**Kick-off: survey quadcopter for a laser scanner**

Our survey crews map corridors and quarries from the air. They need a quadcopter that carries a bought rotating-mirror laser scanner and its position unit. We expect to build 40 a year.

**Flight**
- Payload 5 kg, including the scanner. Hover for 20 minutes on 1,700 W, from 37 V packs that suit our chargers.
- Take-off mass 18.5 kg at most; 2.4 m at most in length and width over the turning rotors.
- Light rain and strong sun.
- Landing on rough ground at up to twice its weight. The payload stays 75 mm clear when parked on level ground.

**Payload**
- The scanner is 227 long, 209 wide over its fans and 127 mm high. It has M6 threads on top (60 x 60 mm), M4 threads on its back (116 x 96 mm) and two 3 mm dowel holes there, 136 mm apart.
- Its mirror axis runs fore and aft. It needs a clear view to 50 degrees either side of straight down.
- The position unit records the scanner's attitude. After service it must return to within 0.02 degrees about the scanner's long axis.
- Rotor vibration must be kept from the scanner. If a flexible part tears, the payload must not fall.

**Handling**
- Crews change battery and payload without tools.
- For travel, no piece may exceed 1,000 x 750 x 650 mm. One hand tool may be used.
- No rotor may start while someone is working on the aircraft.

**Cost and supply**
- The parts we make or have made may cost 4,000 dollars an aircraft, with tooling spread over five years. Bought units are budgeted apart.
- We have a general workshop and an assembly room. Local firms laminate, cast, forge, machine, mould, extrude, print, cut and form sheet, and assemble circuit boards.

**Design reasoning**

**What the aircraft has to carry**

1. **Thrust.** I budget 15.7 kg, or 154 N. Each rotor hovers on about 40 N and can give 70 N, so 280 / 154 = 1.8 times the weight. At the 18.5 kg limit the ratio is still 1.5.
2. **Payload load.** At full thrust, 5 kg pulls on its mount with 5 x 9.81 x 1.8 = 88 N; I take 90.
3. **Landing.** At the mass limit, each of four legs takes 18.5 x 9.81 x 2 / 4 = 91 N. On rough ground this may come up under the skids' ends.

**Where the arms leave the hull**

4. **A plus, with one arm forward.** An X with the same 914 mm between neighbouring rotors would measure only 914 + 696 = 1,610 mm each way. But its arms would leave through the hull's corners, where I want the four speed controllers and the landing gear's mounts. The plus is 1,896 mm wide and 2,111 mm long, which the brief allows.
5. **Four like arms on a long hull.** The hull is 477 x 663 mm, so the motors stand 600 mm out at the sides, 690 in front and 725 behind. It lies 5 degrees nose up, and so is level when the aircraft leans 5 degrees into forward flight.

**Rotors that hover on 1,700 W**

6. **Three folding blades of 348 mm radius, driven directly.** Hover takes 1.4 N m at 2,350 rpm: 4 x 1.4 x 246 rad/s = 1,380 W at the shafts. With about 85% efficiency, and 80 W for payload and avionics, that makes 1,700 W.
7. **Motor.** At 125 rpm/V it gives 0.076 N m an ampere: 18 A in hover, and 2.4 / 0.076 = 32 A at peak, under the controllers' 35 A limit. It is rated at 1.5 N m and peaks at 2.5. Full thrust at 3,150 rpm takes 25 V of the 37, before winding losses.
8. **Bearings.** Two 6901 bearings carry each shaft. The lower one bears upward on a shoulder, so thrust doesn't rely on a press fit. A wave washer preloads the pair in the same direction.
9. **Blades.** A blade weighs about 49 g, centred 146 mm out: 0.049 x 0.146 x 330² = 780 N at full thrust. Each swings on a bush between a milled hub and a hub plate, so its pivot is held at both ends.

**Arms that come off, and stay clear of the rotors' beat**

10. **Plug-on arms.** A folding hinge would put its pins, latch and play in the path of 70 N x 356 mm = 25 N m. Instead, the arm slides 60 mm over a turned sleeve with 0.05 mm of clearance. One threaded pin keys it, driven by a 3 mm hex key.
11. **Aluminium tube, 44 x 0.8 mm.** Carbon would save about 35 g an arm, but laminating adds hand work that the cost aim doesn't favour. At the sleeve's end the bored tube sees 70 x 312 / 1,015 mm³ = 22 MPa, so strength doesn't set the wall. Vibration does: I estimate the arms' first modes at 17 to 33 Hz, under the 39 Hz of hover. A thicker wall would bring them closer.
12. **Frame.** Each sleeve is bonded into a milled rib between two 2 mm plates of 7075, 50 mm apart. The arm's moment becomes 70 x 574 / 52 = 770 N in each plate. Two dowels a plate at each rib take it.

**A hull that opens by hand and drains**

13. **Formed shells.** Belly, lid and inner ring are vacuum-formed ASA, which stands sunlight. Injection moulds for 660 mm shells can't pay at 40 a year; forming needs one-sided tools.
14. **Battery.** The 37 V, 21 Ah pack is strapped on the deck under a lid with two thumb screws. At 1,700 W, 80% of its 777 Wh lasts 22 minutes.
15. **Rain.** Each motor's turning cover is 105 mm across, over a pod rim just under 100. The sleeves are plugged, and a 6 mm hole drains the belly.

**A scanner that hangs, but can't fall**

16. **Silicone bushes, no driven gimbal.** The position unit records attitude, so holding the scanner level would add motors and mass for nothing. Four hanger screws pass through bushes on both sides of an upper plate. Each has a 17 mm washer over a 10 mm hole, so a torn bush can't drop the payload.
17. **Hand release.** Two knobbed rods lock the scanner's bent cradle to the lower plate. With its nut alone, a rod could unscrew and drop the scanner, so a spring clip goes through each rod behind the nut. All leads from the aircraft plug into the outside of the position unit's cover.
18. **Alignment.** The position unit sits on a plate dowelled directly to the scanner. One dowel has a round hole and the other a slot, which absorbs scatter in the bought scanner's holes. The hole is reamed and the slot milled to between 3.01 and 3.02 mm, for m6 pins; at 3.03 mm, two fittings could differ by 0.025 degrees.

**Legs outside the scan**

19. **Two sprung arches.** They are flat oval 7075 tube, 18 x 7 x 1.5 mm, on round 7075 skids 630 mm apart. In the landing case an arch sees 91 x 243 / 108 mm³ = 205 MPa, against about 500. The skids enter the scan 61 degrees from straight down.

**Power, leads and the stop**

20. Two 85 A terminals a pole share about 105 A at full thrust, and each motor outlet has a 50 A fuse. The controllers shed heat into the deck. Phase leads run inside the arms, with two turns of slack so that the plug can be drawn out.
21. An arming plug under the tail closes the controllers' gate supplies by wire, past the processor. A latching switch could be left in, or pressed by someone else; the plug stays with whoever works on the aircraft. It locks in, as shaking out in flight would stop the rotors, and it is coded so that it doesn't fit the payload's sockets.

**How it is made**

- Laser-cut: frame and mount plates, motor plates, hub plates, clamp caps. The cradle is also bent.
- Milled: ribs, hubs, leg clamps.
- Turned: motor bases, bells, shafts, posts, lock pins.
- Sawn tube: arms, sleeves, skids. The arches are rolled.
- Moulded: blades, 480 a year in two hands, and pod shells, 320 a year. Each mould needs a clear parting line.
- Printed: flares, pod frames, cooling covers, T-joints, position cover and small fittings. Their layers are laid to suit the load where it matters.
- Bought: motor parts, bearings, battery, radios, antennas, connectors, bushes and fasteners.

**Assembly and service**

1. Fit boards and radios to the floor plate; add ribs with their sleeves, then the deck and controllers.
2. Lower the frame into the belly; bolt on the jig-built landing gear; bond the inner ring.
3. Build each arm with pod and motor on the bench. Plug it in, slide it on and drive its pin.
4. Hang the mount, latch on the scanner module, clip its rods and plug it in.
5. Check the rotors' senses; fit covers, hubs and matched blades; balance.
6. Strap in the battery and close the lid. Its aerial lead has slack for lifting it. The arming plug goes in last, and comes out before any work.

**Check against the brief**

- 5 kg payload: met in thrust, with 1.8 times the budgeted weight available.
- 20 minutes and 1,700 W: the power is missed, and at worst the time too. The calculation gives 22 minutes at 15.7 kg, but that already takes all 1,700 W. If the pieces add up to 16.6 kg and a parachute adds about 0.8, 17.4 kg would take about 1,970 W, for 19 minutes. Mass must come out, or the buyer be asked to accept more power and less time. The pack's voltage is met, 10 x 3.7 = 37 V; whether its plug and charging current suit the chargers has to be asked.
- 18.5 kg: not shown. The budget is 15.7 kg, but the pieces may add up to 16.6 kg, and to 17.4 with a parachute, only 6% under the limit on estimates. The pieces' masses must be summed before release, and the first aircraft must be weighed.
- 2.4 m over the rotors: met, 2,111 mm.
- Travel size: met. The body is about 803 x 647 x 547 mm with the arms off, and an arm with its rotor at most 770 x 696.
- 75 mm clearance: met by calculation. It is 101 mm unloaded, and the legs may sag by about 13.
- Landing: the tubes hold by calculation on four legs, at 205 MPa, but this isn't shown if stones catch two diagonal skid ends, with 363 / 2 = 182 N on each. The skids, which reach 226 mm past the arches, then see 182 x 226 / 124 mm³ = 332 MPa. If the T-joints give, levering puts 182 x 430 / 204 = 384 N on the nearer leg, and 384 x 243 / 108 = 864 MPa in its arch. 7075 bears about 500; skids of 6061 would bend at about 275. A leg that lands alone tips the aircraft and so takes less: 363 / (1 + (315 / 250)²) = 140 N, if the radius of gyration is about 250 mm. How far stiff joints relieve the arches has to be worked out; failing that, the skids' ends must be shorter or the arches stronger. Clamps and joints need a drop test.
- View to 50 degrees: met, 61. The mirror's axis runs fore and aft, and the mounts match the scanner's 60 x 60 and 116 x 96 mm threads.
- Alignment within 0.02 degrees: met by calculation. The dowels' play allows 0.02 / 136 rad = 0.008 either way, so two fittings may differ by 2 x 0.02 / 136 rad = 0.017.
- Captive payload: met, as 17 mm washers can't pass 10 mm holes.
- Changes without tools: met. The rods have no lock nuts; the cradle's sprung ears keep them tight, so crews must check them before flight. A loose one can't drop the scanner: its clip, which goes in and out by hand, stops it after 2 mm.
- Safe start: met while whoever works on the aircraft holds its arming plug, for then no controller's gates have a supply. The plug must be pulled before work starts; left in, it still arms the rotors. That gap stays open: the buyer must be asked whether the rule is enough, or the arming loop needs an interlock.
- Vibration: to be tested. The rotors pass the arms' modes as they run up, and further frame modes may start at 41 Hz, close to hover, so the first aircraft needs a tap test. More mass brings hover closer still, so the frame must be stiffened to lift those modes. The bushes' stiffness has to be calculated too: they isolate only if the payload's own frequency on them is under 39 / 1.41 = 28 Hz.
- Rain and sun: to be tested.
- 4,000 dollars: not costed. Stock tube, cut plate, formed shells and few moulds serve it, but the made parts must be priced before release, with tooling spread over 5 x 40 = 200 aircraft.
- Other weak spots: a quadcopter can't fly on after losing a rotor, and could fall on people. It needs a parachute that opens by itself and stops the rotors, at a cost in hover time. The arm pins need only 0.2 N m beyond the nut's running torque; more could crush the flare's boss, so it needs a metal bush or the crews a torque-limiting key.

**A short hover and a free fall**

The model that follows has neither the parachute nor any saving in mass yet. For the parachute, its size, a place clear of rotors and lid, and its way of stopping the rotors have to be worked out. For the hover, it is which parts can be lighter, or what power and time the buyer accepts. Both hold up the release.

design.py (build123d, millimetres) builds the pieces and their assembly, and ends with product, the parts list, where each made piece names the folder of its shop programs. Its other words: bodies: what moves as one, the first standing still; joins: how the copies of a body hold; joints: a tree, each at 0 in the pose drawn; stops: copies that meet at the end of a range; cables: drawn only; order: each copy with the way it comes from, and how far; show: about six seconds of the product at work; yearly: how many are made in a year; spec: the ratings, loads, sizes and flows of such a product; drives: what moves each axis; tools: tool points with their payload; balances: it walks, flies, swims or balances. Part 1 of 4:

FILE: design.py
"""Survey quadcopter with a rotating-mirror laser scanner. The nose points to -y."""

import math
from functools import cache

from build123d import *



# ---- Layout: from the middle to each motor, and the height of each arm
# Four like arms plug into a hull that is longer than it is wide and lies nose up; the airframe is symmetric left to right only
SIDE_REACH, FRONT_REACH, REAR_REACH = 600, 690, 725
SIDE_Z, FRONT_Z, REAR_Z = 346, 386, 332
REACH = {"Front": FRONT_REACH, "Left": SIDE_REACH, "Rear": REAR_REACH, "Right": SIDE_REACH}
ARM_Z = {"Front": FRONT_Z, "Left": SIDE_Z, "Rear": REAR_Z, "Right": SIDE_Z}
HEADING = {"Front": -90, "Left": 180, "Rear": 90, "Right": 0}
SENSE = {"Front": 1, "Left": -1, "Rear": 1, "Right": -1}  # 1 turns anticlockwise, seen from above
PEAK_THRUST = 70  # newtons a rotor, at 3,150 rpm and 2.4 N m; it hovers on 40 at 2,350 rpm and 1.4 N m
PARKED = {"Front": 90, "Left": 94, "Rear": -90, "Right": 86}  # where each rotor's first blade points
BOND, TUBE_PLAY = 0.1, 0.3  # glue line, and the play of a print that is bonded to a raw tube
DOWEL_D, DOWEL_TIGHT, DOWEL_SLIP, DOWEL_LONG, PIN_LONG = 3, 2.98, 3.03, 8, 5  # ISO 2338 m6 pins and their reamed holes
DOWEL_SLOT_LONG = 4  # one dowel of each pair slips into a slot that points at the other
LEAD_IN = 0.5

# ---- Shell, in its own frame: z = 0 is the belly's rim, which lies nose up
HULL_Z, HULL_TILT = 368.5, 5
HULL_HALF, HULL_FRONT, HULL_REAR = 238.5, 316, 347
DOME_HIGH, DOME_APEX, DOME_POWER = 133, -45, 1.43
BELLY_DEEP, BELLY_MIDDLE, BELLY_FLAT, BELLY_POWER = 67, 5, 0.4, 0.58
DOME_STEPS = (10, 13, 16.5, 20, 25, 31, 38, 46, 54, 62, 70, 79, 88)  # degrees round the meridian
BELLY_STEPS = (0, 0.7, 2.5, 6, 11, 17, 23, 29, 35, 41, 47, 53, 59, 65, 71, 77, 83, 89)
SKIN, SKIN_SHEET, DRAFT = 1.3, 1.5, 1.5
SEAM_GAP, SEAM_SIDE_GAP = 1.2, 0.8
LID_BITES = {"Front": (291, 2000, 84), "Left": (229, 60, 30), "Rear": (317, 110, 59), "Right": (229, 60, 30)}  # the seam rises over each arm: start, radius, half width
NOTCH_WIDE, NOTCH_R = 48, 16
BELLY_NOTCHES = {"Front": 302, "Left": 214, "Rear": 335, "Right": 214}  # where the sleeves pass
RING_NOTCHES = {"Front": 298, "Left": 228, "Rear": 320, "Right": 228}
RING_SKIRT, RING_LAP, RING_TOP, GASKET_GAP = 2.5, 0.15, 45, 1.4  # inner ring: its skirt's depth in degrees
RING_TAPER = ((1, 0), (0.7, 0.2), (0.4, 0.6))  # share of the skirt's depth, and how far it has drawn in there
GASKET_STEPS, GASKET_THICK = (27.5, 29.5, 31.5), 2  # the tape is drawn between two level lines, so its width varies
LID_SCREWS, LID_SCREW_HOLE, THUMB_SCREW, SEAL_WASHER, SEAL_SQUEEZED = {"Front": -262, "Rear": 272}, 6, (16, 3.5, 14), (14, 4, 1.2), 1
LUG_WIDE, LUG_LONG, LUG_THICK, LUG_BOSS, LUG_NUT_Z = 28, 44, 4, 14, -6
ANTENNA_Y, ANTENNA_D, ANTENNA_HIGH, FOOT_TOP, FOOT_D, FOOT_HOLE, FOOT_WALL = 78, 25, 51, 135, 27, 15, 3
SMA_D, SMA_PITCH, SMA_HOLE, SMA_NUT, SMA_NUT_HIGH = 6.35, 0.7, 7.2, 8, 2  # SMA bulkhead, 1/4-36 UNS
JACK_THREAD, JACK_HEX, JACK_TAIL, JACK_HOLE = 11, 2.5, 12, SMA_D + 0.3
PANEL_D, PANEL_PITCH, PANEL_NUT = 12, 0.75, (14, 2.5)  # M12 x 0.75 of the panel sockets
ARMING_CATCH = (10, 1, 0.8, 5)  # the arming plug's spring ring, which catches in a groove of the socket's flange: diameter, height, thickness and gap
ARMING_AT, ARMING_HOLE, ARMING_PLUG = (-95, 262), 12.8, (13, 22)  # under the tail, 125 outside the nearest rotor's circle
WHIP_AT, WHIP_D, WHIP_LONG, WHIP_LEAN = (38, 306), 9, 76, 4
GROMMET_AT, GROMMET_HOLE = (-84, 150), 18
DRAIN_AT, DRAIN_HOLE = (0, 225), 6  # at the belly's lowest point: it lets water out, and gives the barometer the outside pressure
SLOT_LONG, SLOT_WIDE, BAY_LONG, BAY_WIDE, SLOT_R = 280, 23, 172, 46, 4  # the rear arch's crown lies in the belly
WELL_TOP, WELL_WALL, WELL_LAP = 311, 1.2, 3

# ---- Inner frame
PLATE = 2
FLOOR_Z, DECK_Z = 322, 372  # the floor plate's top, the deck's underside
RIB_FROM = {"Front": 112, "Left": 112, "Rear": 147, "Right": 112}
RIB_RING = {"Front": 50, "Left": 47.5, "Rear": 50, "Right": 47.5}
RIB_LONG, RIB_SCREWS, RIB_CHEEK, RIB_BRIDGE, RIB_FILLET = 22, 33, 8, 8, 3.2
RIB_SHOULDER, RIB_DOWELS, RIB_DOWEL_DEEP = 2, 4, 7  # the first two from its inner face
RIB_SLOT, TONGUE_WIDE, RIB_NUT_HOLE, RIB_WASHER = 52, 80, 5.4, (9, 4.3, 0.8)
FLOOR_SIZE, DECK_SIZE, PLATE_R = (164, 250), (226, 198), 9
FLOOR_WINDOWS = [(0, 10, 94, 70), (0, -80, 42, 50), (0, 130, 44, 18), (0, 64, 52, 22), (0, 98, 28, 30), (-56, -56, 32, 42), (-99, 0, 58, 42), (99, 0, 58, 42), (0, -120, 40, 16), (-48, 88, 24, 56), (48, 100, 24, 32)]
DECK_SLOT_X, DECK_SLOT, WINDOW_R, TONGUE_R = 86, (14, 48), 6, 8
SERVICE_WINDOW, FRONT_OPENING = (0, -2, 126, 120), 84  # the boards' plugs and screws are reached through these
WING_X, WING_REACH, LEAD_SLOT_AT, LEAD_SLOT = (100, 174), 128, (110.5, 64), (10, 36)
DECK_POST_D, DECK_POST_TAP, POST_CHAMFER = 8, 10, 0.3
DECK_POST_FLATS, PAYLOAD_POST_FLATS, FLATS_LONG = 7, 10, 7
SLEEVE_D, SLEEVE_WALL, SLEEVE_END = 43, 1.2, 312  # its outer end, from the motor
SLEEVE_BORE = SLEEVE_D - 2 * SLEEVE_WALL

# ---- Battery
BATTERY, BATTERY_Y, MAT_THICK = (210, 150, 72), 3, 1
STRAP_X, STRAP_WIDE, STRAP_THICK, STRAP_SLOT = 56, 20, 1.5, 4
STOP_SIZE, STOP_SCREWS = (14, 44, 16), 15
PLUG_AT, PLUG_SIZE, PLUG_SCREWS, PLUG_UNDER, PLUG_POLES = (0, 112), (26, 14, 12), 19, 6, 11

# ---- Avionics
BOARD_THICK, BOARD_HOLE, BOARD_Z = 1.6, 3.2, 328
POWER_AT, POWER_SIZE, POWER_HOLES = (0, 10), (120, 84), (110, 74)
FLIGHT_AT, FLIGHT_SIZE, FLIGHT_HOLES = (0, -80), (66, 52), (57, 43)
SENSOR_AT, SENSOR_SIDE, SENSOR_THICK, WEIGHT_THICK = (56, -58), 24, 1, 4
PAD_THICK, PAD_SQUEEZED, PAD_WINDOW, SENSOR_WALL, SENSOR_SCREWS = 4, 3, 17, 1.5, 19
RADIO_AT, RADIO_SIZE, RADIO_SCREWS = (0, 98), (60, 38, 10), 22
RECEIVER_AT, RECEIVER_SIZE, RECEIVER_SCREWS = (52, 68), (36, 20, 10), 12
MAST_Y, MAST_TOP, MAST_D, MAST_WALL, MAST_TABLE, COMPASS_SIZE = -205, 46, 22, 2.5, (40, 2), (50, 14)
COUPLING_AT = (-34, 90)  # where the lid's aerial lead is plugged in
ESC_AT, ESC_SIZE, ESC_HOLES, ESC_STANDOFF = (144, 84), (84, 56), (76, 48), 6
ESC_WINGS = {"Front": (-1, -1), "Left": (-1, 1), "Rear": (1, 1), "Right": (1, -1)}
ESC_INLET, ESC_OUTLET, ESC_SIGNAL, PHASE_PITCH = (-36.5, 0), (36, 0), (-36.5, -14.5), 6.5
HEAT_PAD_X, HEAT_PAD_SIZE, HEAT_PAD_THICK = 19, (24, 48), 4.5
TERMINALS, TERMINAL_Y, TERMINAL_SIZE = (18, 16), 27, (12, 12, 7)  # two M5 terminals of 85 A for each pole
TERMINAL_PIN, TERMINAL_PIN_PITCH, TERMINAL_HOLES = (1.6, 2.6), 4.435, (1.85, 5.3)  # the maker's pattern: eight pins round the screw's way
LUG_PALM, LUG_BARREL = (12, 32, 2), (9, 18)
OUTLETS, PAYLOAD_OUTLET = {"Front": (-44, -31), "Left": (-44, -13), "Rear": (44, 24), "Right": (44, -2)}, (-50.5, 0)
XT60_PITCH, XT30_PITCH, SOCKET_HIGH = 7.2, 5, 10
BATTERY_LEAD, PAYLOAD_LEAD, LINK_LEAD, POWER_LEAD, SIGNAL_LEAD, COAX, FAN_LEAD, CORE = 8, 6, 5, 3.6, 3, 2.5, 2, 1.2
GROMMET_WAYS = {PAYLOAD_LEAD: (-1.5, 1), SIGNAL_LEAD: (4.5, 2.5), COAX: (-1, -5)}  # each lead's own hole in the belly's grommet
AVIONICS_PLUG, SENSOR_PLUG, PLUG_HIGH = (14, -36), (0, 4), 3.6
FLIGHT_PLUGS = {
    "Supply": (28, -7), "Radio": (28, 6.5), "Arming": (17.5, 21), "Payload": (5, 21), "Left": (-5.5, 21), "Front": (-16.5, 21),
    "Satellite": (-28, 7), "Right": (-28, -7), "Rear": (-12, -21), "Receiver": (-0.5, -21), "Sensor": (12, -21),
}

# ---- Arm, in its own frame: the origin is where the arm's axis meets the motor's, and +x points outward
# The arms first bend at 17 to 33 Hz, and are tuned to stay under the rotors' 39 Hz of hover: a thicker wall would bring them onto it
TUBE_D, TUBE_WALL, TUBE_OUTER, TUBE_INNER = 44, 0.8, 76, 372
TUBE_SEAT, SLEEVE_SEAT, SEAT_LONG = 42.6, 42.55, TUBE_INNER - SLEEVE_END  # bored and turned: the arm plugs on
LOCK_AT, LOCK_SEAT, LOCK_D, LOCK_HIGH = 356, 24.5, 7.5, 7.5
LOCK_LONG, LOCK_SHANK, LOCK_HOLE, LOCK_ROOM, LOCK_NUT_Z = 13, (4.47, 4.3), 4.53, 4.8, -18.2
LOCK_SOCKET, LOCK_PILOT = (3.05, 3.5), (3.1, 4.5)  # across and deep: the socket for a 3 mm ISO 2936 hex key, and its pilot with room for chips
NOSE_LONG, STOPPER_LONG, STOPPER_WALL, STOPPER_TONGUE = 2.5, 10, 1.5, (15, 11.7)
MT60_D, MT60_SOCKET, MT60_PLUG, MT60_PINS = 13.5, (-14, 6), 18, (3.5, 7, 7)  # along the arm, from the sleeve's end
POD_PIN_AT, FLARE_GAP = 88, 0.5
NECK_BLEND, NECK_BORE, NECK_SPIGOT = 22, 39, 24
FLARE_ROWS = {  # from the motor, half width, top, bottom
    "Front": [(332, 23, 23, -23), (342, 23.6, 23.3, -23.1), (352, 25.3, 24.1, -23.5), (362, 29.5, 26, -24.5), (372, 36.5, 29.5, -26), (382, 42.5, 33, -27.2), (392, 45.3, 35.2, -28), (402, 46, 36, -28), (412, 46, 36, -28)],
    "Side": [(324, 23, 23, -23), (334, 23.7, 23.2, -23), (344, 25.7, 23.8, -23.2), (354, 30.3, 25.8, -23.6), (364, 38.5, 29.3, -24.6), (374, 44.6, 32, -26.2), (384, 46.8, 33, -27.4), (394, 47, 33, -28), (404, 47, 33, -28)],
    "Rear": [(334, 23, 23, -23), (345, 23.6, 23.3, -23.1), (356, 25.3, 24, -23.5), (367, 29.6, 25.5, -24.5), (378, 36, 27.2, -26), (389, 41.4, 28.7, -27.2), (400, 44.1, 29.6, -28), (411, 45, 30, -28), (422, 45, 30, -28)],
}
FLARE_FULL = 1.1  # how much squarer than an ellipse the root grows
POD_R, POD_HALF_HIGH, POD_Z, POD_TOP, POD_WALL, POD_DRAFT = 61, 51, 6.5, 36, 1.5, 0.6
POD_CUT_AT, POD_CUT_TILT, POD_MOUTH, MOUTH_AT = (7, -28.9), 7.5, 68, (-5.5, 0)
LEDGE_BORE, LEDGE_THICK, GUSSET_THICK, SKIRT_FOOT, LEAD_WINDOW = 74, 1.6, 1.3, 38, (44, 22, -22)
GUSSETS, PLATE_SCREWS, INSERT, INSERT_BOSS = (0, 60, 120, 240, 300), 81, (4, 3, 6), (8.5, 8)
DUCT_BORE, DUCT_WALL, DUCT_TOP = 90.4, 1, 35.5
GRILLE_D, GRILLE_THICK, GRILLE_SCREWS, GRILLE_SLOT, GRILLE_PITCH = 82, 2.6, 74, 2.5, 5
MOTOR_PLATE_D, MOTOR_PLATE_Z, MOTOR_PLATE_THICK, MOTOR_PILOT = 90, 4, 2.5, 28
PLATE_VENTS, PLATE_VENT_D, PHASE_AT, PHASE_HOLE, PHASE_BORE = 62, 12, (-33.5, 0), 17, 14

# ---- Motor, heights in the arm's frame
MOTOR_Z = MOTOR_PLATE_Z + MOTOR_PLATE_THICK
MOTOR_SCREWS, BASE_D, BASE_FLANGE, BASE_SCALLOP = 40, 48, 5.5, 13
BEARING_BORE, BEARING_D, BEARING_WIDE, BEARING_RING = 12, 24, 6, 15.8  # 6901
SEAT_D, FLOAT_D, JOURNAL_D = BEARING_D - 0.01, BEARING_D + 0.015, BEARING_BORE - 0.01  # the lower outer ring is pressed in, the upper one floats; the inner rings slip on and are clamped
WAVE_WASHER, WAVES, WAVE_ROOM, WAVE_PRESS = (23.6, 19.8, 0.3), 4, 1.2, 0.4  # it preloads the pair with about 40 N, the way that the thrust acts
LOWER_BEARING_Z, UPPER_BEARING_Z = 11.5, 30
STATOR_D, STATOR_BORE, STATOR_Z, STATOR_HIGH, STATOR_YOKE, TEETH, COIL_END = 81, 31, 19, 15, 54, 36, 3
AIR_GAP, MAGNET_THICK, MAGNETS, RING_WALL, RING_OVER = 0.5, 2, 42, 1.5, 3.5
RING_BORE = STATOR_D + 2 * (AIR_GAP + MAGNET_THICK)
BELL_Z, BELL_THICK, BELL_STEP_D, BELL_STEP_Z, BELL_BOSS_D = 40, 2, 48, 43.5, 33
BELL_VENTS, BELL_VENT_D, BELL_SEAT = 65, 14, 12.5
FLANGE_Z, FLANGE_SCREWS, SPIGOT_D, SPIGOT_HIGH, PRESS = 48, 26, 15, 2, 0.04
COVER_D, COVER_SKIRT_Z, COVER_EDGE_Z, COVER_WALL, COVER_SCREWS, VANES = 105, 37, 45.5, 1.2, 41, 12

# ---- Propeller
BLADES, PIVOT_R, ROOT_R, ROOT_THICK, FOLD = 3, 19, 8.5, 4.5, 90
HUB_THICK, HUB_D, HUB_LOBE, POST_D, HUB_PLATE_THICK = 4.5, 34, 13, 8, 2.5
BUSH_D, WASHER_D, WASHER_THICK, PIVOT_PLAY = 6, 13, 0.5, 0.2
FRICTION_THICK, FRICTION_GAP, PIVOT_RELIEF = 1.5, 1.2, (6, 2)  # a silicone pad presses each blade with about 50 N
HUB_GAP = ROOT_THICK + 2 * WASHER_THICK + FRICTION_GAP
BLADE_Z = FLANGE_Z + HUB_THICK + WASHER_THICK + ROOT_THICK / 2
HUB_TOP = FLANGE_Z + HUB_THICK + HUB_GAP + HUB_PLATE_THICK
CAMBER, SKEW, NECK_FULL, FULL_CHORD = 0.025, 0.3, 0.5, 60  # the section is squarer at the neck, and an aerofoil from this chord on
ROOT_EDGE, ROOT_LONG, ROOT_RUN_OUT = 1, 6, (16, 13, 3)  # the root's block sinks into the neck: length, width and thickness where it ends
BLADE_ROWS = [  # from the pivot, trailing and leading edge across, the same in height, thickness; the sections' centres lie in line with the root, and the neck is fuller than carbon needs
    (7, -8.1, 8.1, 0, 0, 4.2), (14, -8.4, 8.4, -0.2, 0.2, 4.4), (22, -12, 14, -2.2, 2.6, 4.4), (32, -20, 22, -5.2, 5.5, 4.4),
    (44, -29, 26, -7.4, 8, 4.3), (58, -34, 26, -11.5, 9, 4.3), (76, -35, 25, -12, 9, 4.1), (100, -34, 24, -11, 8.2, 3.9),
    (135, -32, 22, -9.5, 6.9, 3.5), (180, -28, 19.5, -7.5, 5.2, 3), (225, -24, 16.5, -5.8, 3.5, 2.6), (260, -21, 14, -4.5, 2.3, 2.3),
    (286, -18, 12, -3.3, 1.5, 2.1), (304, -15, 10, -1.7, 1.9, 1.9), (317, -12, 7, 1.2, 3.7, 1.7), (325, -9.5, 3.5, 4.1, 5.5, 1.5), (329, -7, 0, 5.8, 6.4, 1.3),
]

# ---- Landing gear
ARCH_Y, ARCH_Z, ARCH_CROWN = 102, 300, 85
ARCH_BENDS = ((145, 33), (330, 51))  # radius and angle, from the crown down
ARCH_THICK, ARCH_WIDE, ARCH_WALL, ARCH_R, ARCH_PLAY = 7, 18, 1.5, 3, 0.2
SKID_D, SKID_WALL, SKID_FRONT, SKID_REAR = 14, 1, -312, 328
TEE_WALL, TEE_LONG, TEE_HIGH, TEE_SEAT = 1.4, 32, 27, 8.5
SKID_Z = (SKID_D + TUBE_PLAY) / 2 + TEE_WALL
KNEE, LEG_SLOPE = math.radians(ARCH_BENDS[0][1]), math.radians(ARCH_BENDS[0][1] + ARCH_BENDS[1][1])
LEG_DROP = ARCH_Z - SKID_Z - ARCH_BENDS[0][0] * (1 - math.cos(KNEE)) - ARCH_BENDS[1][0] * (math.cos(KNEE) - math.cos(LEG_SLOPE))
ARCH_LEG = LEG_DROP / math.sin(LEG_SLOPE) - TEE_SEAT  # the straight end in the tee
SKID_X = ARCH_CROWN + ARCH_BENDS[0][0] * math.sin(KNEE) + ARCH_BENDS[1][0] * (math.sin(LEG_SLOPE) - math.sin(KNEE)) + LEG_DROP / math.tan(LEG_SLOPE)
PLUG_HEAD, PLUG_DEEP = 4, 12
CLAMP_X, CLAMP_SIZE, CLAMP_SCREWS, CLAMP_FLOOR = 72, (22, 40), 14, 3
LINER_THICK, LINER_SQUEEZED, HARD_POINT_D, HARD_POINT_HOLE = 1, 0.8, 10, 10.3
CLAMP_Z = ARCH_Z - ARCH_THICK / 2 - CLAMP_FLOOR
CAP_Z = ARCH_Z + ARCH_THICK / 2 + LINER_SQUEEZED

# ---- Payload mount
UPPER_Z, LOWER_Z = 270, 250  # the plates' undersides
UPPER_SIZE, POST_OUTER_D = (176, 252), 12
DAMPER_Y, DAMPER_D, DAMPER_NECK, DAMPER_TOP, DAMPER_BORE = 76, 17, 10, 10, 6
CRADLE_THICK, CRADLE_HALF, CRADLE_LONG, CRADLE_R, EAR_D = 3, 53, 112, 3, 19
ROD_D, ROD_X, ROD_LONG, KNOB_D, KNOB_LONG, ROD_NUT_HOLE = 6, 53, 135, 13, 14, 8.7
CLIP_WIRE, CLIP_HOLE, CLIP_END, CLIP_EYE, CLIP_BEND = 1.2, 1.4, 2.5, 4, 1.5  # a spring clip goes through each rod, this far from its end
ROD_Z = LOWER_Z + PLATE + ROD_D / 2
BAR_Y, BAR_SIZE, BAR_SCREWS, BAR_PLUGS = -74, (54, 10, 9), 22, 9.5
LINK_Y, LINK_SIZE, LINK_SCREWS, LINK_SOCKET, LINK_SOCKET_Z = -89, (35, 56, 19), 20, (33, 12, 11), 270
BLADE_ANTENNA_AT, BLADE_ANTENNA = (104, -30), (62, 24, 4)

# ---- Scanner, in its own frame: the y axis is the mirror's
SCANNER_Z, SCANNER_SIZE, SCANNER_CORNER, SCANNER_R = 171.5, (152, 127), 22, 91
FACE_Y, FACE_THICK, SHROUD_Y, BACK_Y = -45, 7, -16, 70
FIN_PITCH, FIN_GAP, FINS = 6.7, 3.4, 13
RED_RING_D, WINDOW_D, WINDOW_Y, NOSE_Y, NOSE_D, NOSE_END = 122, 100, -56, -106, 114, -150
RED_CAP_D, RED_CAP_HIGH, NOSE_FIN_PITCH = 96, 7, 6.2
MIRROR_D, MIRROR_SHAFT = 44, 12
FAN_Y, FAN_X, FAN_SIZE, FAN_D, FAN_HUB = 24, 104.5, (66, 57), 48, 22
FAN_DEEP, FAN_SCREWS, FAN_SEAT, FAN_PAD = FAN_X - SCANNER_R, (54, 46), 2, 6
FACE_SCREWS, TOP_SCREWS, BACK_SCREWS, GUARD_SCREWS = (127, 100), (60, 60), (116, 96), (76, 80)
FIXING_Y = 10  # the middle of the scanner's M6 patterns
GUARD_SIZE, GUARD_HIGH, GUARD_PAD, GUARD_FLOOR, GUARD_WASHER = (110, 114), 6.5, 35, 1.5, (18, 6.4, 1.6)
BACK_PLATE_THICK, BACK_COVER_DEEP, BACK_COVER_WALL, BACK_SIZE = 2.5, 60, 1.2, (150, 120)
BACK_DOWELS, BACK_SLOT, BACK_COVER_SCREWS, BACK_BOSS, BACK_STANDOFF = 68, (56, 18), (76, 108), (10, 6.5, 7.8), 8
SUPPLY_INLET, COAX_INLET, BAR_INLET, LINK_INLET = (-18, 44), (-18, 24), (12, -32), (36, -32)  # two in the left wall, two in the back
PANEL_SOCKET, ELBOW, COAX_ELBOW = (15, 2, 12, 9), (13, 15.5, 22), (9, 16, 14)  # flange, its height, depth and bore; a plug's diameter, and height and reach of its arm
PANEL_KEY, BACK_DOWEL_DEEP = 1.6, 6.5
BACK_DOWEL_SLIP = 3.02  # the most that the position plate's hole and slot may measure: two fittings then differ by 0.017 degrees at worst
APX_AT, APX_SIZE, IMU_AT, IMU_SIZE = (-28, 0), (67, 60, 15), (40, 0), (43, 47, 22)

# ---- Fasteners: pitch and clearance hole; head diameter, head height and key
PITCH = {3: 0.5, 4: 0.7, 5: 0.8, 6: 1}
CLEAR = {3: 3.4, 4: 4.5, 5: 5.5, 6: 6.6}
HEADS = {
    "ISO4762": {3: (5.5, 3, 2.5), 4: (7, 4, 3)},
    "ISO7380": {3: (5.7, 1.65, 2), 4: (7.6, 2.2, 2.5), 5: (9.5, 2.75, 3), 6: (10.5, 3.3, 4)},
    "ISO10642": {3: (6.72, 1.86, 2), 4: (8.96, 2.48, 2.5), 6: (13.44, 3.72, 4)},
}
STANDOFF_D = 4.2  # for clinch nuts and standoffs; those in the 7075 plates are of hardened stainless steel
CLINCH = {3: (6.3, 1.5, STANDOFF_D), 4: (7.9, 2, RIB_NUT_HOLE), 6: (11, 4, ROD_NUT_HOLE)}  # body, its height, and shank

HULL = Pos(0, 0, HULL_Z) * Rot(-HULL_TILT, 0, 0)
ARM = {n: Rot(0, 0, HEADING[n]) * Pos(REACH[n], 0, ARM_Z[n]) for n in REACH}
ROTOR = {n: Pos(ARM[n].position) * Rot(0, 0, PARKED[n]) for n in REACH}
POD_CUT = Pos(POD_CUT_AT[0], 0, POD_CUT_AT[1]) * Rot(0, -POD_CUT_TILT, 0)
SCANNER = Pos(0, 0, SCANNER_Z)
BACK = SCANNER * Pos(0, BACK_Y, 0) * Rot(-90, 0, 0)  # z points aft from the scanner's back
FLIP = Rot(180, 0, 0)
ON_FLOOR = (Align.CENTER, Align.CENTER, Align.MIN)
CUT = Mode.SUBTRACT


# ---- Patterns and small features

def polar(d, count, start=0):
    """Points evenly spaced on a circle of diameter d."""
    return [(d / 2 * math.cos(a), d / 2 * math.sin(a)) for a in (math.radians(start + 360 * k / count) for k in range(count))]


def spokes(d, angles):
    return [turned((d / 2, 0), a) for a in angles]


def corners(size, at=(0, 0)):
    return [(at[0] + sx * size[0] / 2, at[1] + sy * size[1] / 2) for sx in (-1, 1) for sy in (-1, 1)]


def pair(at, dx=0, dy=0):
    return [(at[0] + s * dx, at[1] + s * dy) for s in (-1, 1)]


def turned(point, angle):
    a = math.radians(angle)
    return (point[0] * math.cos(a) - point[1] * math.sin(a), point[0] * math.sin(a) + point[1] * math.cos(a))


def profile(points, plane=Plane.XZ):
    """A closed sketch of straight lines."""
    return plane * Face(Wire.make_polygon([Vector(*p) for p in points]))


def rods(d, z0, z1, spots=((0, 0),), mode=Mode.ADD, plane=Plane.XY):
    """Round bosses along a plane's normal."""
    add([Solid.make_cylinder(d / 2, z1 - z0, Plane(plane.from_local_coords((x, y, z0)), plane.x_dir, plane.z_dir)) for x, y in spots], mode=mode)


def holes(d, z0, z1, spots=((0, 0),), plane=Plane.XY):
    rods(d, z0, z1, spots, CUT, plane)


def tapped(d, z0, z1, spots=((0, 0),), plane=Plane.XY):
    """Blind threads from z0 to z1, drilled three pitches deeper."""
    holes(d, *sorted((z0, z1)), spots, plane)
    holes(d - PITCH[d], *sorted((z0, z1 + math.copysign(3 * PITCH[d], z1 - z0))), spots, plane)


def countersunk(d, z, spots, way=-1):
    """Seats for ISO 10642 heads in the face at z; the screws point along way."""
    head, high, _ = HEADS["ISO10642"][d]
    add([Solid.make_cone(head / 2, d / 2, high, Plane((x, y, z), z_dir=(0, 0, way))) for x, y in spots], mode=CUT)


def block(x, y, z, mode=Mode.ADD):
    """A box between three pairs of limits."""
    add(Solid.make_box(x[1] - x[0], y[1] - y[0], z[1] - z[0], Plane((x[0], y[0], z[0]))), mode=mode)


def spanner_flats(wide, z0, z1):
    for y in ((wide / 2, wide), (-wide, -wide / 2)):
        block((-wide, wide), y, (z0, z1), CUT)


def circles(d, spots):
    with Locations(*spots):
        Circle(d / 2, mode=CUT)


def slots_and_holes(dowels):
    """Of each pair of dowels, the place of the slot and that of the round hole."""
    return dowels[::2], dowels[1::2]


def dowel_seats(dowels, slip=DOWEL_SLIP):
    for slot, hole in zip(*slots_and_holes(dowels)):
        circles(slip, [hole])
        with Locations(slot):
            SlotOverall(DOWEL_SLOT_LONG, slip, rotation=math.degrees(math.atan2(hole[1] - slot[1], hole[0] - slot[0])), mode=CUT)


def across(y):
    """The plane of x and z at y; its normal points forward."""
    return Plane.XZ.offset(-y)


CLAMPS = corners((2 * CLAMP_X, 2 * ARCH_Y))
INNER_POINTS = corners((2 * CLAMP_X, 2 * (ARCH_Y - CLAMP_SCREWS)))
OUTER_POINTS = corners((2 * CLAMP_X, 2 * (ARCH_Y + CLAMP_SCREWS)))
DAMPERS = corners((2 * CLAMP_X, 2 * DAMPER_Y))
RIB_POINTS, RIB_DOWEL_POINTS = ([turned((RIB_FROM[n] + along, s * RIB_SCREWS), HEADING[n]) for n in REACH for s in (-1, 1)] for along in (RIB_LONG / 2, RIB_DOWELS))
BOARD_POINTS = corners(POWER_HOLES, POWER_AT) + corners(FLIGHT_HOLES[::-1], FLIGHT_AT)
WING_POINTS = [p for sx, sy in ESC_WINGS.values() for p in corners(ESC_HOLES[::-1], (sx * ESC_AT[0], sy * ESC_AT[1]))]
TERMINAL_POINTS = corners(TERMINALS, (0, TERMINAL_Y))
TERMINAL_PINS = [(i * TERMINAL_PIN_PITCH, j * TERMINAL_PIN_PITCH) for i in (-1, 0, 1) for j in (-1, 0, 1) if i or j]
SENSOR_POINTS = pair(SENSOR_AT, dy=SENSOR_SCREWS)
RADIO_POINTS = pair(RADIO_AT, RADIO_SCREWS) + pair(RECEIVER_AT, RECEIVER_SCREWS)
STOP_X = (BATTERY[0] + STOP_SIZE[0]) / 2
STOP_POINTS = corners((2 * STOP_X, 2 * STOP_SCREWS), (0, BATTERY_Y))
DECK_NUTS, FLOOR_NUTS = STOP_POINTS + pair(PLUG_AT, PLUG_SCREWS), SENSOR_POINTS + RADIO_POINTS
PIVOTS, HUB_POSTS = polar(2 * PIVOT_R, BLADES), polar(FLANGE_SCREWS, BLADES, 180 / BLADES)
COVER_POINTS = polar(COVER_SCREWS, BLADES, 180 / BLADES)
MOTOR_POINTS, PLATE_POINTS, GRILLE_POINTS = polar(MOTOR_SCREWS, 4, 45), spokes(PLATE_SCREWS, GUSSETS), spokes(GRILLE_SCREWS, (0, 100, -100))
BACK_DOWEL_POINTS, BACK_COVER_POINTS = pair((0, 0), BACK_DOWELS), corners(BACK_COVER_SCREWS)
POSITION_POINTS = pair(APX_AT, dy=APX_SIZE[1] / 2 - 6) + pair(IMU_AT, dy=IMU_SIZE[1] / 2 - 6)


# ---- Shell

def oval(z, half, front, rear):
    """A level section of the shell."""
    points = [Vector(x * half, (front + rear) / 2 + y * (rear - front) / 2, z) for x, y in polar(2, 24, 90)]
    return Wire([Edge.make_spline(points, periodic=True, parameters=list(range(25)))])


def meridian(step, upper):
    """Height, half width, front and rear of the outer skin, step degrees round from level."""
    s, c = math.sin(math.radians(step)), math.cos(math.radians(step))
    if upper:
        first = math.radians(DOME_STEPS[0])
        low = math.sin(first) ** DOME_POWER
        z, k, middle = DOME_HIGH * (s ** DOME_POWER - low) / (1 - low), c / math.cos(first), DOME_APEX
    else:
        z, middle = -BELLY_DEEP * s ** BELLY_POWER, BELLY_MIDDLE
        k = BELLY_FLAT + (1 - BELLY_FLAT) * c + math.tan(math.radians(DRAFT)) * z * c / HULL_HALF
    return z, HULL_HALF * k, middle - (HULL_FRONT + middle) * k, middle + (HULL_REAR - middle) * k


def row(step, upper, inset=0):
    """The same, inset square to the skin."""
    here, beyond = meridian(step, upper), meridian(step + 0.01, upper)
    slopes = [abs((b - a) / (beyond[0] - here[0])) for a, b in zip(here[1:], beyond[1:])]
    sink = inset * slopes[0] / math.hypot(1, slopes[0]) if step else 0
    reaches = [r - way * (inset * math.hypot(1, m) - sink * m) for r, m, way in zip(here[1:], slopes, (1, -1, 1))]
    return (here[0] - (sink if upper else -sink), *reaches)


def lofted(rows):
    return Solid.make_loft([oval(*r) for r in rows])


@cache
def dome(inset=0):
    return lofted([row(s, True, inset) for s in DOME_STEPS])


@cache
def bowl(inset=0):
    return lofted([row(s, False, inset) for s in BELLY_STEPS])


@cache
def belly_room():
    """The belly with a gap round it and over its rim."""
    (_, *rim), *rows = (row(s, False, -BOND) for s in BELLY_STEPS)
    return lofted([(FLARE_GAP, *rim), *rows])


def ring_row(step, inset=0):
    """The inner ring leaves room under the lid for the gasket."""
    return row(step, True, SKIN + GASKET_GAP + inset)


def ring_rows(inset=0):
    low, (_, *skirt) = meridian(RING_SKIRT, False)[0], row(RING_SKIRT, False, SKIN + RING_LAP + inset)
    lap = [(share * low, *(r - taper * r / HULL_HALF for r in skirt)) for share, taper in RING_TAPER]
    return [*lap, *(ring_row(s, inset) for s in (DOME_STEPS[0] + 1.5, *DOME_STEPS[1:]))]


@cache
def ring_body(inset=0):
    return lofted(ring_rows(inset))


def notches(starts):
    """The gaps that the four sleeves pass through, seen from above."""
    with BuildSketch(Plane.XY.offset(-BELLY_DEEP), mode=Mode.PRIVATE) as plan:
        for n, start in starts.items():
            with Locations(Rot(0, 0, HEADING[n]) * Pos(start + NOTCH_WIDE, 0)):
                RectangleRounded(2 * NOTCH_WIDE, NOTCH_WIDE, NOTCH_R)
    return plan.sketch


def bite(arm, less=0):
    """What the lid gives up over one arm root, seen from above."""
    start, radius, _ = LID_BITES[arm]
    return Rot(0, 0, HEADING[arm]) * Pos(start + radius, 0) * Face(Wire.make_circle(radius - less))


def on_belly(x, y):
    """Where an upright line through (x, y) of the product meets the belly's flat, in the shell's frame."""
    tilt = math.radians(HULL_TILT)
    return (x, (y + BELLY_DEEP * math.sin(tilt)) / math.cos(tilt))


FRONT_HOLES = [on_belly(x, y) for x, y in INNER_POINTS + OUTER_POINTS if y < 0]
LID_POINTS = [(0, y + math.copysign(SKIN / 3, -y)) for y in LID_SCREWS.values()]
WHIP_POINTS = pair((0, WHIP_AT[1]), WHIP_AT[0])


def arch_slot():
    with BuildSketch(mode=Mode.PRIVATE) as plan:
        with Locations(on_belly(0, ARCH_Y)):
            Rectangle(SLOT_LONG, SLOT_WIDE)
            Rectangle(BAY_LONG, BAY_WIDE)
        fillet(plan.vertices(), SLOT_R)
    return plan.sketch


def make_belly():
    with BuildPart() as part:
        add(bowl())
        add(bowl(SKIN), mode=CUT)
        extrude(notches(BELLY_NOTCHES), 2 * BELLY_DEEP, mode=CUT)
        extrude(arch_slot(), -2 * BELLY_DEEP, mode=CUT)
        for d, spots in ((HARD_POINT_HOLE, FRONT_HOLES), (SMA_HOLE, WHIP_POINTS), (GROMMET_HOLE, [GROMMET_AT]), (ARMING_HOLE, [ARMING_AT]), (DRAIN_HOLE, [DRAIN_AT])):
            holes(d, -2 * BELLY_DEEP, 0, spots)
    return part.part


def make_inner_ring():
    """Bonded into the belly's rim, it locates and carries the lid."""
    with BuildPart() as part:
        add(ring_body())
        add(ring_body(SKIN), mode=CUT)
        split(bisect_by=Plane.XY.offset(RING_TOP), keep=Keep.BOTTOM)
        extrude(notches(RING_NOTCHES), DOME_HIGH + BELLY_DEEP, mode=CUT)
    return part.part


def make_lid():
    with BuildPart() as part:
        add(dome())
        add(dome(SKIN), mode=CUT)
        split(bisect_by=Plane.XY.offset(SEAM_GAP))
        for n in REACH:
            extrude(bite(n), DOME_HIGH, dir=(0, 0, 1), mode=CUT)
        holes(FOOT_HOLE, 0, FOOT_TOP, [(0, ANTENNA_Y)])
        holes(LID_SCREW_HOLE, 0, DOME_HIGH, LID_POINTS)
    return part.part


def make_lid_gasket():
    """Foam tape on the inner ring, drawn at its free thickness."""
    with BuildPart() as part:
        add(lofted([ring_row(s, -GASKET_THICK) for s in GASKET_STEPS]))
        add(lofted([ring_row(s) for s in (GASKET_STEPS[0] - 1, *GASKET_STEPS, GASKET_STEPS[-1] + 2)]), mode=CUT)
    return part.part


@cache
def lid_seat(end):
    """Where a thumb screw meets the lid, in the shell's frame: z points out of the skin, y down its slope."""
    point, normal = max(dome().find_intersection_points(Axis((0, LID_SCREWS[end], 0), (0, 0, 1))), key=lambda hit: hit[0].Z)
    return Plane(point, x_dir=(math.copysign(1, LID_SCREWS[end]), 0, 0), z_dir=normal).location


def make_lid_lug(end):
    """Bonded under the inner ring; a thumb screw draws the lid down onto its boss, which sets the gasket's squeeze."""
    shell, back = lid_seat(end).inverse(), LUG_NUT_Z - 3.2
    with BuildPart(mode=Mode.PRIVATE) as foot:
        block((-LUG_WIDE / 2, LUG_WIDE / 2), (-LUG_BOSS / 2 - 2, LUG_LONG), (-LUG_LONG / 2, 0))
        add(shell * ring_body(SKIN + BOND), mode=Mode.INTERSECT)
        add(shell * ring_body(SKIN + BOND + LUG_THICK), mode=CUT)
    with BuildPart() as part:
        rods(LUG_BOSS, back, 0)
        add(shell * dome(SKIN + BOND / 2), mode=Mode.INTERSECT)
        add(foot.part)
        holes(CLEAR[4], back, 0)
        with BuildSketch(Plane.XY.offset(LUG_NUT_Z)):
            RegularPolygon(3.5 + BOND, 6, major_radius=False)
        extrude(amount=back - LUG_NUT_Z, mode=CUT)
    return part.part


def make_antenna_foot():
    """Its pocket keeps the jack from turning, so that nut and antenna are screwed on from outside."""
    seat = FOOT_TOP - FOOT_WALL
    with BuildPart() as part:
        rods(FOOT_D, RING_TOP, FOOT_TOP, [(0, ANTENNA_Y)])
        add(dome(-BOND), mode=CUT)
        holes(FOOT_HOLE, RING_TOP, seat - JACK_HEX, [(0, ANTENNA_Y)])
        with BuildSketch(Plane.XY.offset(seat)):
            with Locations((0, ANTENNA_Y)):
                RegularPolygon(SMA_NUT / 2 + BOND, 6, major_radius=False)
        extrude(amount=-JACK_HEX, mode=CUT)
        holes(JACK_HOLE, RING_TOP, FOOT_TOP, [(0, ANTENNA_Y)])
    return part.part


def make_belly_well():
    """Closes the slot over the rear arch, and ties the belly to the rear hard points."""
    with BuildPart() as part:
        for lap, top, mode in ((WELL_LAP + WELL_WALL, WELL_TOP, Mode.ADD), (WELL_LAP, WELL_TOP - WELL_WALL, CUT)):
            with BuildSketch(Plane.XY.offset(top)):
                with Locations((0, ARCH_Y)):
                    RectangleRounded(SLOT_LONG + 2 * lap, BAY_WIDE + 2 * lap, SLOT_R + lap)
            extrude(amount=-BELLY_DEEP, mode=mode)
        add(HULL * bowl(SKIN + BOND), mode=Mode.INTERSECT)
        holes(HARD_POINT_D + 2 * BOND, CAP_Z, WELL_TOP, [p for p in INNER_POINTS + OUTER_POINTS if p[1] > 0])
    return part.part


def belly_seat(x, y):
    """A place on the belly's outer face, with z pointing out of it."""
    point, normal = min(bowl().find_intersection_points(Axis((x, y, 0), (0, 0, 1))), key=lambda hit: hit[0].Z)
    return HULL * Plane(point, x_dir=Vector(0, 1, 0).cross(normal), z_dir=normal).location


# ---- Inner frame

def cross_plate(plan, size):
    """The outline of the floor plate or the deck: four tongues reach to the ribs, and their roots are rounded for the arms' bending."""
    RectangleRounded(*size, PLATE_R)
    for n in REACH:
        with Locations(Rot(0, 0, HEADING[n])):
            Rectangle(RIB_FROM[n] + RIB_LONG, TONGUE_WIDE, align=(Align.MIN, Align.CENTER))
    fillet([v for v in plan.vertices() if abs(abs(v.X) - size[0] / 2) + abs(abs(v.Y) - TONGUE_WIDE / 2) < BOND or abs(abs(v.X) - TONGUE_WIDE / 2) + abs(abs(v.Y) - size[1] / 2) < BOND], TONGUE_R)


def windows(rows):
    for x, y, wide, long in rows:
        with Locations((x, y)):
            RectangleRounded(wide, long, WINDOW_R, mode=CUT)


def rib_slot(n, start):
    """Lets the ring of one rib and its sleeve through the plate."""
    with Locations(Rot(0, 0, HEADING[n]) * Pos(start, 0)):
        RectangleRounded(4 * RIB_LONG, RIB_SLOT, WINDOW_R, align=(Align.MIN, Align.CENTER), mode=CUT)


def make_floor_plate():
    with BuildPart() as part:
        with BuildSketch() as plan:
            cross_plate(plan, FLOOR_SIZE)
            rib_slot("Rear", RIB_FROM["Rear"] - 4)
            windows(FLOOR_WINDOWS)
            circles(CLEAR[4], INNER_POINTS + OUTER_POINTS)
            circles(RIB_NUT_HOLE, RIB_POINTS)
            dowel_seats(RIB_DOWEL_POINTS)
            circles(STANDOFF_D, BOARD_POINTS + FLOOR_NUTS)
        extrude(amount=PLATE)
    return part.part

def make_deck():
    """The slotted battery tray. Its four wings carry the speed controllers, and spread their heat."""
    wing = (WING_X[1] - WING_X[0], WING_REACH - TONGUE_WIDE / 2)
    with BuildPart() as part:
        with BuildSketch() as plan:
            cross_plate(plan, DECK_SIZE)
            with Locations(*corners((sum(WING_X), WING_REACH + TONGUE_WIDE / 2))):
                RectangleRounded(*wing, WINDOW_R)
            roots = corners((2 * WING_X[0], DECK_SIZE[1])) + corners((2 * (RIB_FROM["Left"] + RIB_LONG), TONGUE_WIDE))
            fillet([v for v in plan.vertices() if any(math.dist((v.X, v.Y), p) < BOND for p in roots)], WINDOW_R)
            rib_slot("Front", FRONT_OPENING)
            windows([SERVICE_WINDOW, (0, RIB_FROM["Rear"] - 2, TONGUE_WIDE - 36, 36)])
            with Locations(*corners((2 * DECK_SLOT_X, DECK_SLOT[1] + 12), (0, BATTERY_Y))):
                SlotOverall(DECK_SLOT[1], DECK_SLOT[0], rotation=90, mode=CUT)
            with Locations(*corners((2 * LEAD_SLOT_AT[0], 2 * LEAD_SLOT_AT[1]))):
                SlotOverall(LEAD_SLOT[1], LEAD_SLOT[0], rotation=90, mode=CUT)
            with Locations(*corners((2 * STRAP_X, BATTERY[1] + STRAP_SLOT), (0, BATTERY_Y))):
                SlotCenterToCenter(STRAP_WIDE, STRAP_SLOT, mode=CUT)
            with Locations(PLUG_AT):
                RectangleRounded(PLUG_SIZE[0] + 1, PLUG_SIZE[1] + 1, 2, mode=CUT)
            circles(CLEAR[4], RIB_POINTS + INNER_POINTS)
            dowel_seats(RIB_DOWEL_POINTS)
            circles(STANDOFF_D, DECK_NUTS + WING_POINTS)
            circles(JACK_HOLE, [COUPLING_AT])
        extrude(amount=PLATE)
    return part.part


def make_rib(arm):
    """Holds a sleeve between floor plate and deck: two bolts clamp it, and four dowels take the shear. It lies on its face: z runs along the arm, y is up from the floor plate."""
    high, centre = DECK_Z - FLOOR_Z, ARM_Z[arm] - FLOOR_Z
    with BuildPart() as part:
        with BuildSketch():
            with Locations((0, centre)):
                Circle(RIB_RING[arm] / 2)
            with Locations(*pair((0, high / 2), RIB_SCREWS)):
                Rectangle(RIB_CHEEK, high)
            with Locations((0, min(max(centre, 1.2 * RIB_BRIDGE), high - RIB_BRIDGE / 2))):
                Rectangle(2 * RIB_SCREWS, RIB_BRIDGE)
            offset(amount=RIB_FILLET)
            offset(amount=-RIB_FILLET)
            circles(SLEEVE_BORE, [(0, centre)])
        extrude(amount=RIB_LONG)
        holes(SLEEVE_D + 2 * BOND, RIB_SHOULDER, RIB_LONG, [(0, centre)])
        chamfer(part.faces().sort_by(Axis.Z)[-1].inner_wires()[0].edges(), LEAD_IN)
        holes(CLEAR[4], -high, 0, pair((0, RIB_LONG / 2), RIB_SCREWS), Plane.XZ)
        for start in (-high, -RIB_DOWEL_DEEP):
            holes(DOWEL_TIGHT, start, start + RIB_DOWEL_DEEP, pair((0, RIB_DOWELS), RIB_SCREWS), Plane.XZ)
        holes(DOWEL_TIGHT, -centre - RIB_RING[arm], -centre, [(0, RIB_LONG / 2)], Plane.XZ)
    return part.part


def make_deck_post():
    high = DECK_Z - FLOOR_Z
    with BuildPart() as part:
        rods(DECK_POST_D, 0, high)
        chamfer(part.edges().filter_by(GeomType.CIRCLE), POST_CHAMFER)
        spanner_flats(DECK_POST_FLATS, high - FLATS_LONG, high)
        tapped(4, 0, DECK_POST_TAP)
        tapped(4, high, high - DECK_POST_TAP)
    return part.part


def sleeve_long(arm):
    return REACH[arm] - SLEEVE_END - RIB_FROM[arm] - RIB_SHOULDER


def sleeve_pin(arm):
    """Where the pin that clocks a sleeve in its rib enters it."""
    return RIB_LONG / 2 - RIB_SHOULDER - sleeve_long(arm)


def make_sleeve(arm):
    """From its rib out through the shell and into the arm; x = 0 is its outer end."""
    with BuildPart() as part:
        rods(SLEEVE_D, -sleeve_long(arm), -SEAT_LONG, plane=Plane.YZ)
        rods(SLEEVE_SEAT, -SEAT_LONG, 0, plane=Plane.YZ)
        holes(SLEEVE_BORE, -sleeve_long(arm), 0, plane=Plane.YZ)
        holes(LOCK_HOLE, -SLEEVE_D, 0, [(SLEEVE_END - LOCK_AT, 0)])
        holes(DOWEL_SLIP, 0, SLEEVE_D, [(sleeve_pin(arm), 0)])
    return part.part


def make_sleeve_plug():
    """Shuts the sleeve against rain, leads the arm on, and holds the motor's socket and the lock pin's nut; x = 0 is the sleeve's end."""
    r, nose, socket, lock = (SLEEVE_BORE - TUBE_PLAY) / 2, SLEEVE_SEAT / 2 - TUBE_PLAY, MT60_D / 2 + BOND, SLEEVE_END - LOCK_AT
    (wide, top), w, end = STOPPER_TONGUE, STOPPER_WALL, lock - 6
    with BuildPart() as part:
        rods(2 * r, end, 0, plane=Plane.YZ)
        block((end, 0), (-wide / 2, wide / 2), (-r - 1, -top), Mode.INTERSECT)
        revolve(profile([(NOSE_LONG, socket), (NOSE_LONG, nose - w), (NOSE_LONG - w, nose), (0, nose), (0, r), (-STOPPER_LONG, r), (-STOPPER_LONG, r - w), (0, r - w),
                         (0, socket + w), (-STOPPER_LONG, socket + w), (-STOPPER_LONG, socket)], Plane.XY), Axis.X)
        holes(LOCK_ROOM, -r - 1, 0, [(lock, 0)])
        with BuildSketch(Plane.XY.offset(LOCK_NUT_Z)):
            with Locations((lock, 0)):
                RegularPolygon(3.5 + BOND, 6, major_radius=False)
                Rectangle(lock - end, 7 + 2 * BOND, align=(Align.MAX, Align.CENTER))
        extrude(amount=5 + 2 * BOND, mode=CUT)
    return part.part


def make_battery_mat():
    with BuildPart() as part:
        with BuildSketch():
            RectangleRounded(*BATTERY[:2], 2)
            with Locations((0, -BATTERY_Y)):
                windows([SERVICE_WINDOW])
        extrude(amount=MAT_THICK)
    return part.part


def make_battery_stop():
    long, wide, high = STOP_SIZE
    with BuildPart() as part:
        extrude(profile([(-long / 2, 0), (long / 2, 0), (long / 2, 4), (3 - long / 2, 4), (2.5 - long / 2, high), (1 - long / 2, high), (-long / 2, high - 3)]), wide / 2, both=True)
        holes(CLEAR[3], 0, high, pair((0, 0), dy=STOP_SCREWS))
    return part.part


# ---- Avionics

def make_board(size, screws):
    with BuildPart() as part:
        with BuildSketch():
            RectangleRounded(*size, 3)
            circles(BOARD_HOLE, corners(screws))
        extrude(amount=BOARD_THICK)
    return part.part


def make_power_board():
    with BuildPart() as part:
        add(make_board(POWER_SIZE, POWER_HOLES))
        holes(TERMINAL_HOLES[0], 0, BOARD_THICK, [(x + u, y + v) for x, y in TERMINAL_POINTS for u, v in TERMINAL_PINS])
        holes(TERMINAL_HOLES[1], 0, BOARD_THICK, TERMINAL_POINTS)
    return part.part


def make_flight_controller():
    return make_board(FLIGHT_SIZE, FLIGHT_HOLES)


def make_speed_controller():
    return make_board(ESC_SIZE, ESC_HOLES)


def make_square(thick, window=0):
    with BuildPart() as part:
        with BuildSketch():
            RectangleRounded(SENSOR_SIDE, SENSOR_SIDE, 2)
            if window:
                RectangleRounded(window, window, 1, mode=CUT)
        extrude(amount=thick)
    return part.part


def make_sensor_board():
    return make_square(SENSOR_THICK)


def make_sensor_weight():
    return make_square(WEIGHT_THICK)


def make_sensor_pad():
    return make_square(PAD_THICK, PAD_WINDOW)


def make_sensor_box():
    """Squeezes the sensor board and its weight between two foam pads."""
    room, high = SENSOR_SIDE + 2, 2 * PAD_SQUEEZED + WEIGHT_THICK + SENSOR_THICK
    with BuildPart() as part:
        with BuildSketch():
            RectangleRounded(room + 2 * SENSOR_WALL, room + 2 * SENSOR_WALL, 3)
        extrude(amount=high + SENSOR_WALL)
        with BuildSketch():
            SlotCenterToCenter(2 * SENSOR_SCREWS, 8, rotation=90)
        extrude(amount=4)
        with BuildSketch():
            RectangleRounded(room, room, 2)
        extrude(amount=high, mode=CUT)
        holes(CLEAR[3], 0, 4, pair((0, 0), dy=SENSOR_SCREWS))
        holes(12, high, high + SENSOR_WALL, [SENSOR_PLUG])
    return part.part


def make_heat_pad():
    """Self-adhesive on one side, it carries the bridges' heat into the deck. Drawn at its free thickness."""
    with BuildPart() as part:
        with BuildSketch():
            RectangleRounded(*HEAT_PAD_SIZE, 2)
        extrude(amount=HEAT_PAD_THICK)
    return part.part


def make_compass_mast():
    """Stands on the front sleeve, away from the battery's current; z = 0 is the sleeve's axis."""
    table, thick = MAST_TABLE
    with BuildPart() as part:
        rods(MAST_D, 0, MAST_TOP)
        rods(table, MAST_TOP - thick, MAST_TOP)
        holes(MAST_D - 2 * MAST_WALL, 0, MAST_TOP)
        holes(SLEEVE_D + 2 * BOND, -MAST_D, MAST_D, plane=Plane.XZ)
    return part.part


# ---- Arm and pod

def make_arm_tube():
    """Its two holes lie in one line, and set the motor upright."""
    with BuildPart() as part:
        rods(TUBE_D, -TUBE_INNER, -TUBE_OUTER, plane=Plane.YZ)
        holes(TUBE_D - 2 * TUBE_WALL, -TUBE_INNER, -TUBE_OUTER, plane=Plane.YZ)
        holes(TUBE_SEAT, -TUBE_INNER, NOSE_LONG - SLEEVE_END, plane=Plane.YZ)
        holes(LOCK_HOLE, -TUBE_D, 0, [(-LOCK_AT, 0)])
        holes(DOWEL_SLIP, -TUBE_D, 0, [(-POD_PIN_AT, 0)])
    return part.part


def flare_section(x, half, top, low):
    full = 2 / (2 + FLARE_FULL * (1 - TUBE_D / 2 / half))
    points = [Vector(-x, math.copysign(abs(u) ** full, u) * half, (top + low) / 2 + math.copysign(abs(v) ** full, v) * (top - low) / 2) for u, v in polar(2, 16, -90)]
    return Wire([Edge.make_spline(points, periodic=True, parameters=list(range(17)))])


def make_flare(arm):
    """Bonded on its arm, it blends this into the shell, and fills what the lid leaves open above it."""
    rows = FLARE_ROWS.get(arm, FLARE_ROWS["Side"])
    shell, half = ARM[arm].inverse() * HULL, LID_BITES[arm][2]
    opening = Solid.extrude(shell * Pos(0, 0, FLARE_GAP) * bite(arm, SEAM_SIDE_GAP), Plane(shell).z_dir * DOME_HIGH)
    with BuildPart(mode=Mode.PRIVATE) as brow:
        add(shell * dome())
        add(opening, mode=Mode.INTERSECT)
        block((-REACH[arm], 0), (-half, half), (-DOME_HIGH, DOME_HIGH), Mode.INTERSECT)
    with BuildPart(mode=Mode.PRIVATE) as lid_room:
        add(shell * Solid.make_cylinder(2 * HULL_REAR, DOME_HIGH, Plane.XY.offset(SEAM_GAP / 2)))
        extrude(shell * bite(arm, 1.25 * SEAM_SIDE_GAP), 2 * DOME_HIGH, dir=Plane(shell).z_dir, mode=CUT)
    with BuildPart() as part:
        add(Solid.make_loft([flare_section(*r) for r in rows]))
        rods(LOCK_D, -LOCK_SEAT, 0, [(-LOCK_AT, 0)])
        add(lid_room.part, mode=CUT)
        add(shell * belly_room(), mode=CUT)
        add(brow.part)
        add(shell * ring_body(-3 * BOND), mode=CUT)  # behind it, sealant round the sleeve closes the notches of ring and belly
        holes(TUBE_D + 2 * BOND, -rows[-1][0], 0, plane=Plane.YZ)
        holes(LOCK_ROOM, -TUBE_D, 0, [(-LOCK_AT, 0)])
    return part.part


LOCK_OUTLINE = [(1.5, -LOCK_LONG), (2, 0.5 - LOCK_LONG), (2, -LOCK_SHANK[1] - 0.3), (LOCK_SHANK[0] / 2, -LOCK_SHANK[1]), (LOCK_SHANK[0] / 2, 0),
                (LOCK_D / 2 - 0.4, 0), (LOCK_D / 2, 1.5), (LOCK_D / 2, LOCK_HIGH - 1), (LOCK_D / 2 - 1, LOCK_HIGH)]


def make_lock_pin():
    """The black knob under each arm root. Its shank keys the arm to its sleeve and its M4 tip holds it in; a hex key drives it through its lock nut, and with it out, the arm pulls off."""
    with BuildPart() as part:
        revolve(profile([(0, -LOCK_LONG), *LOCK_OUTLINE, (0, LOCK_HIGH)]), Axis.Z)
        holes(LOCK_PILOT[0], LOCK_HIGH - LOCK_PILOT[1], LOCK_HIGH)
        chamfer(part.faces().sort_by(Axis.Z)[-1].inner_wires()[0].edges(), LEAD_IN)
        with BuildSketch(Plane.XY.offset(LOCK_HIGH)):
            RegularPolygon(LOCK_SOCKET[0] / 2, 6, major_radius=False)
        extrude(amount=-LOCK_SOCKET[1], mode=CUT)
    return part.part


def spheroid(inset=0):
    with BuildPart(mode=Mode.PRIVATE) as part:
        with BuildSketch(Plane.XZ):
            with Locations((0, POD_Z)):
                Ellipse(POD_R - inset, POD_HALF_HIGH - inset)
            split(bisect_by=Plane.YZ)
        revolve(axis=Axis.Z)
    return part.part


def pod_body(inset, neck):
    """The spheroid, blended into the arm."""
    with BuildPart(mode=Mode.PRIVATE) as part:
        add(spheroid(inset))
        rods(neck, -TUBE_OUTER, 0, plane=Plane.YZ.rotated((-90, 0, 0)))
        fillet([e for e in part.edges() if e.geom_type == GeomType.BSPLINE], NECK_BLEND + inset)
    return part.part


@cache
def pod_half(side, hollow=True):
    """One side of a pod, seen along the arm: 1 is the left. Its rims have draft."""
    with BuildPart(mode=Mode.PRIVATE) as part:
        add(pod_body(0, TUBE_D))
        spigot, end = TUBE_D / 2 - TUBE_WALL - TUBE_PLAY / 2, -TUBE_OUTER - NECK_SPIGOT  # bonded and pinned into the arm
        revolve(profile([(-TUBE_OUTER, 0), (-TUBE_OUTER, spigot), (end + 2, spigot), (end - 1, spigot - 1.5 * LEAD_IN), (end - 1, 0)], Plane.XZ), Axis.X)
        if hollow:
            add(pod_body(POD_WALL, NECK_BORE), mode=CUT)
            holes(NECK_BORE, end - 1, -TUBE_OUTER, plane=Plane.YZ)
            holes(DOWEL_D + BOND, -TUBE_D, 0, [(-POD_PIN_AT, 0)])
        split(bisect_by=Plane.XZ, keep=Keep.BOTTOM)
        split(bisect_by=Plane(Pos(0, 0, POD_TOP) * Rot(-POD_DRAFT, 0, 0)), keep=Keep.BOTTOM)
        split(bisect_by=Plane(POD_CUT * Rot(POD_DRAFT, 0, 0)))
        split(bisect_by=Plane(Pos(end, 0, 0) * Rot(0, 0, -POD_DRAFT) * Plane.YZ.location))
        if side < 0:
            mirror(about=Plane.XZ, mode=Mode.REPLACE)
    return part.part


def make_pod_shell(side):
    """The two halves are bonded round the pod frame, and their seam is filled before painting."""
    with BuildPart() as part:
        add(pod_half(side))
    return part.part
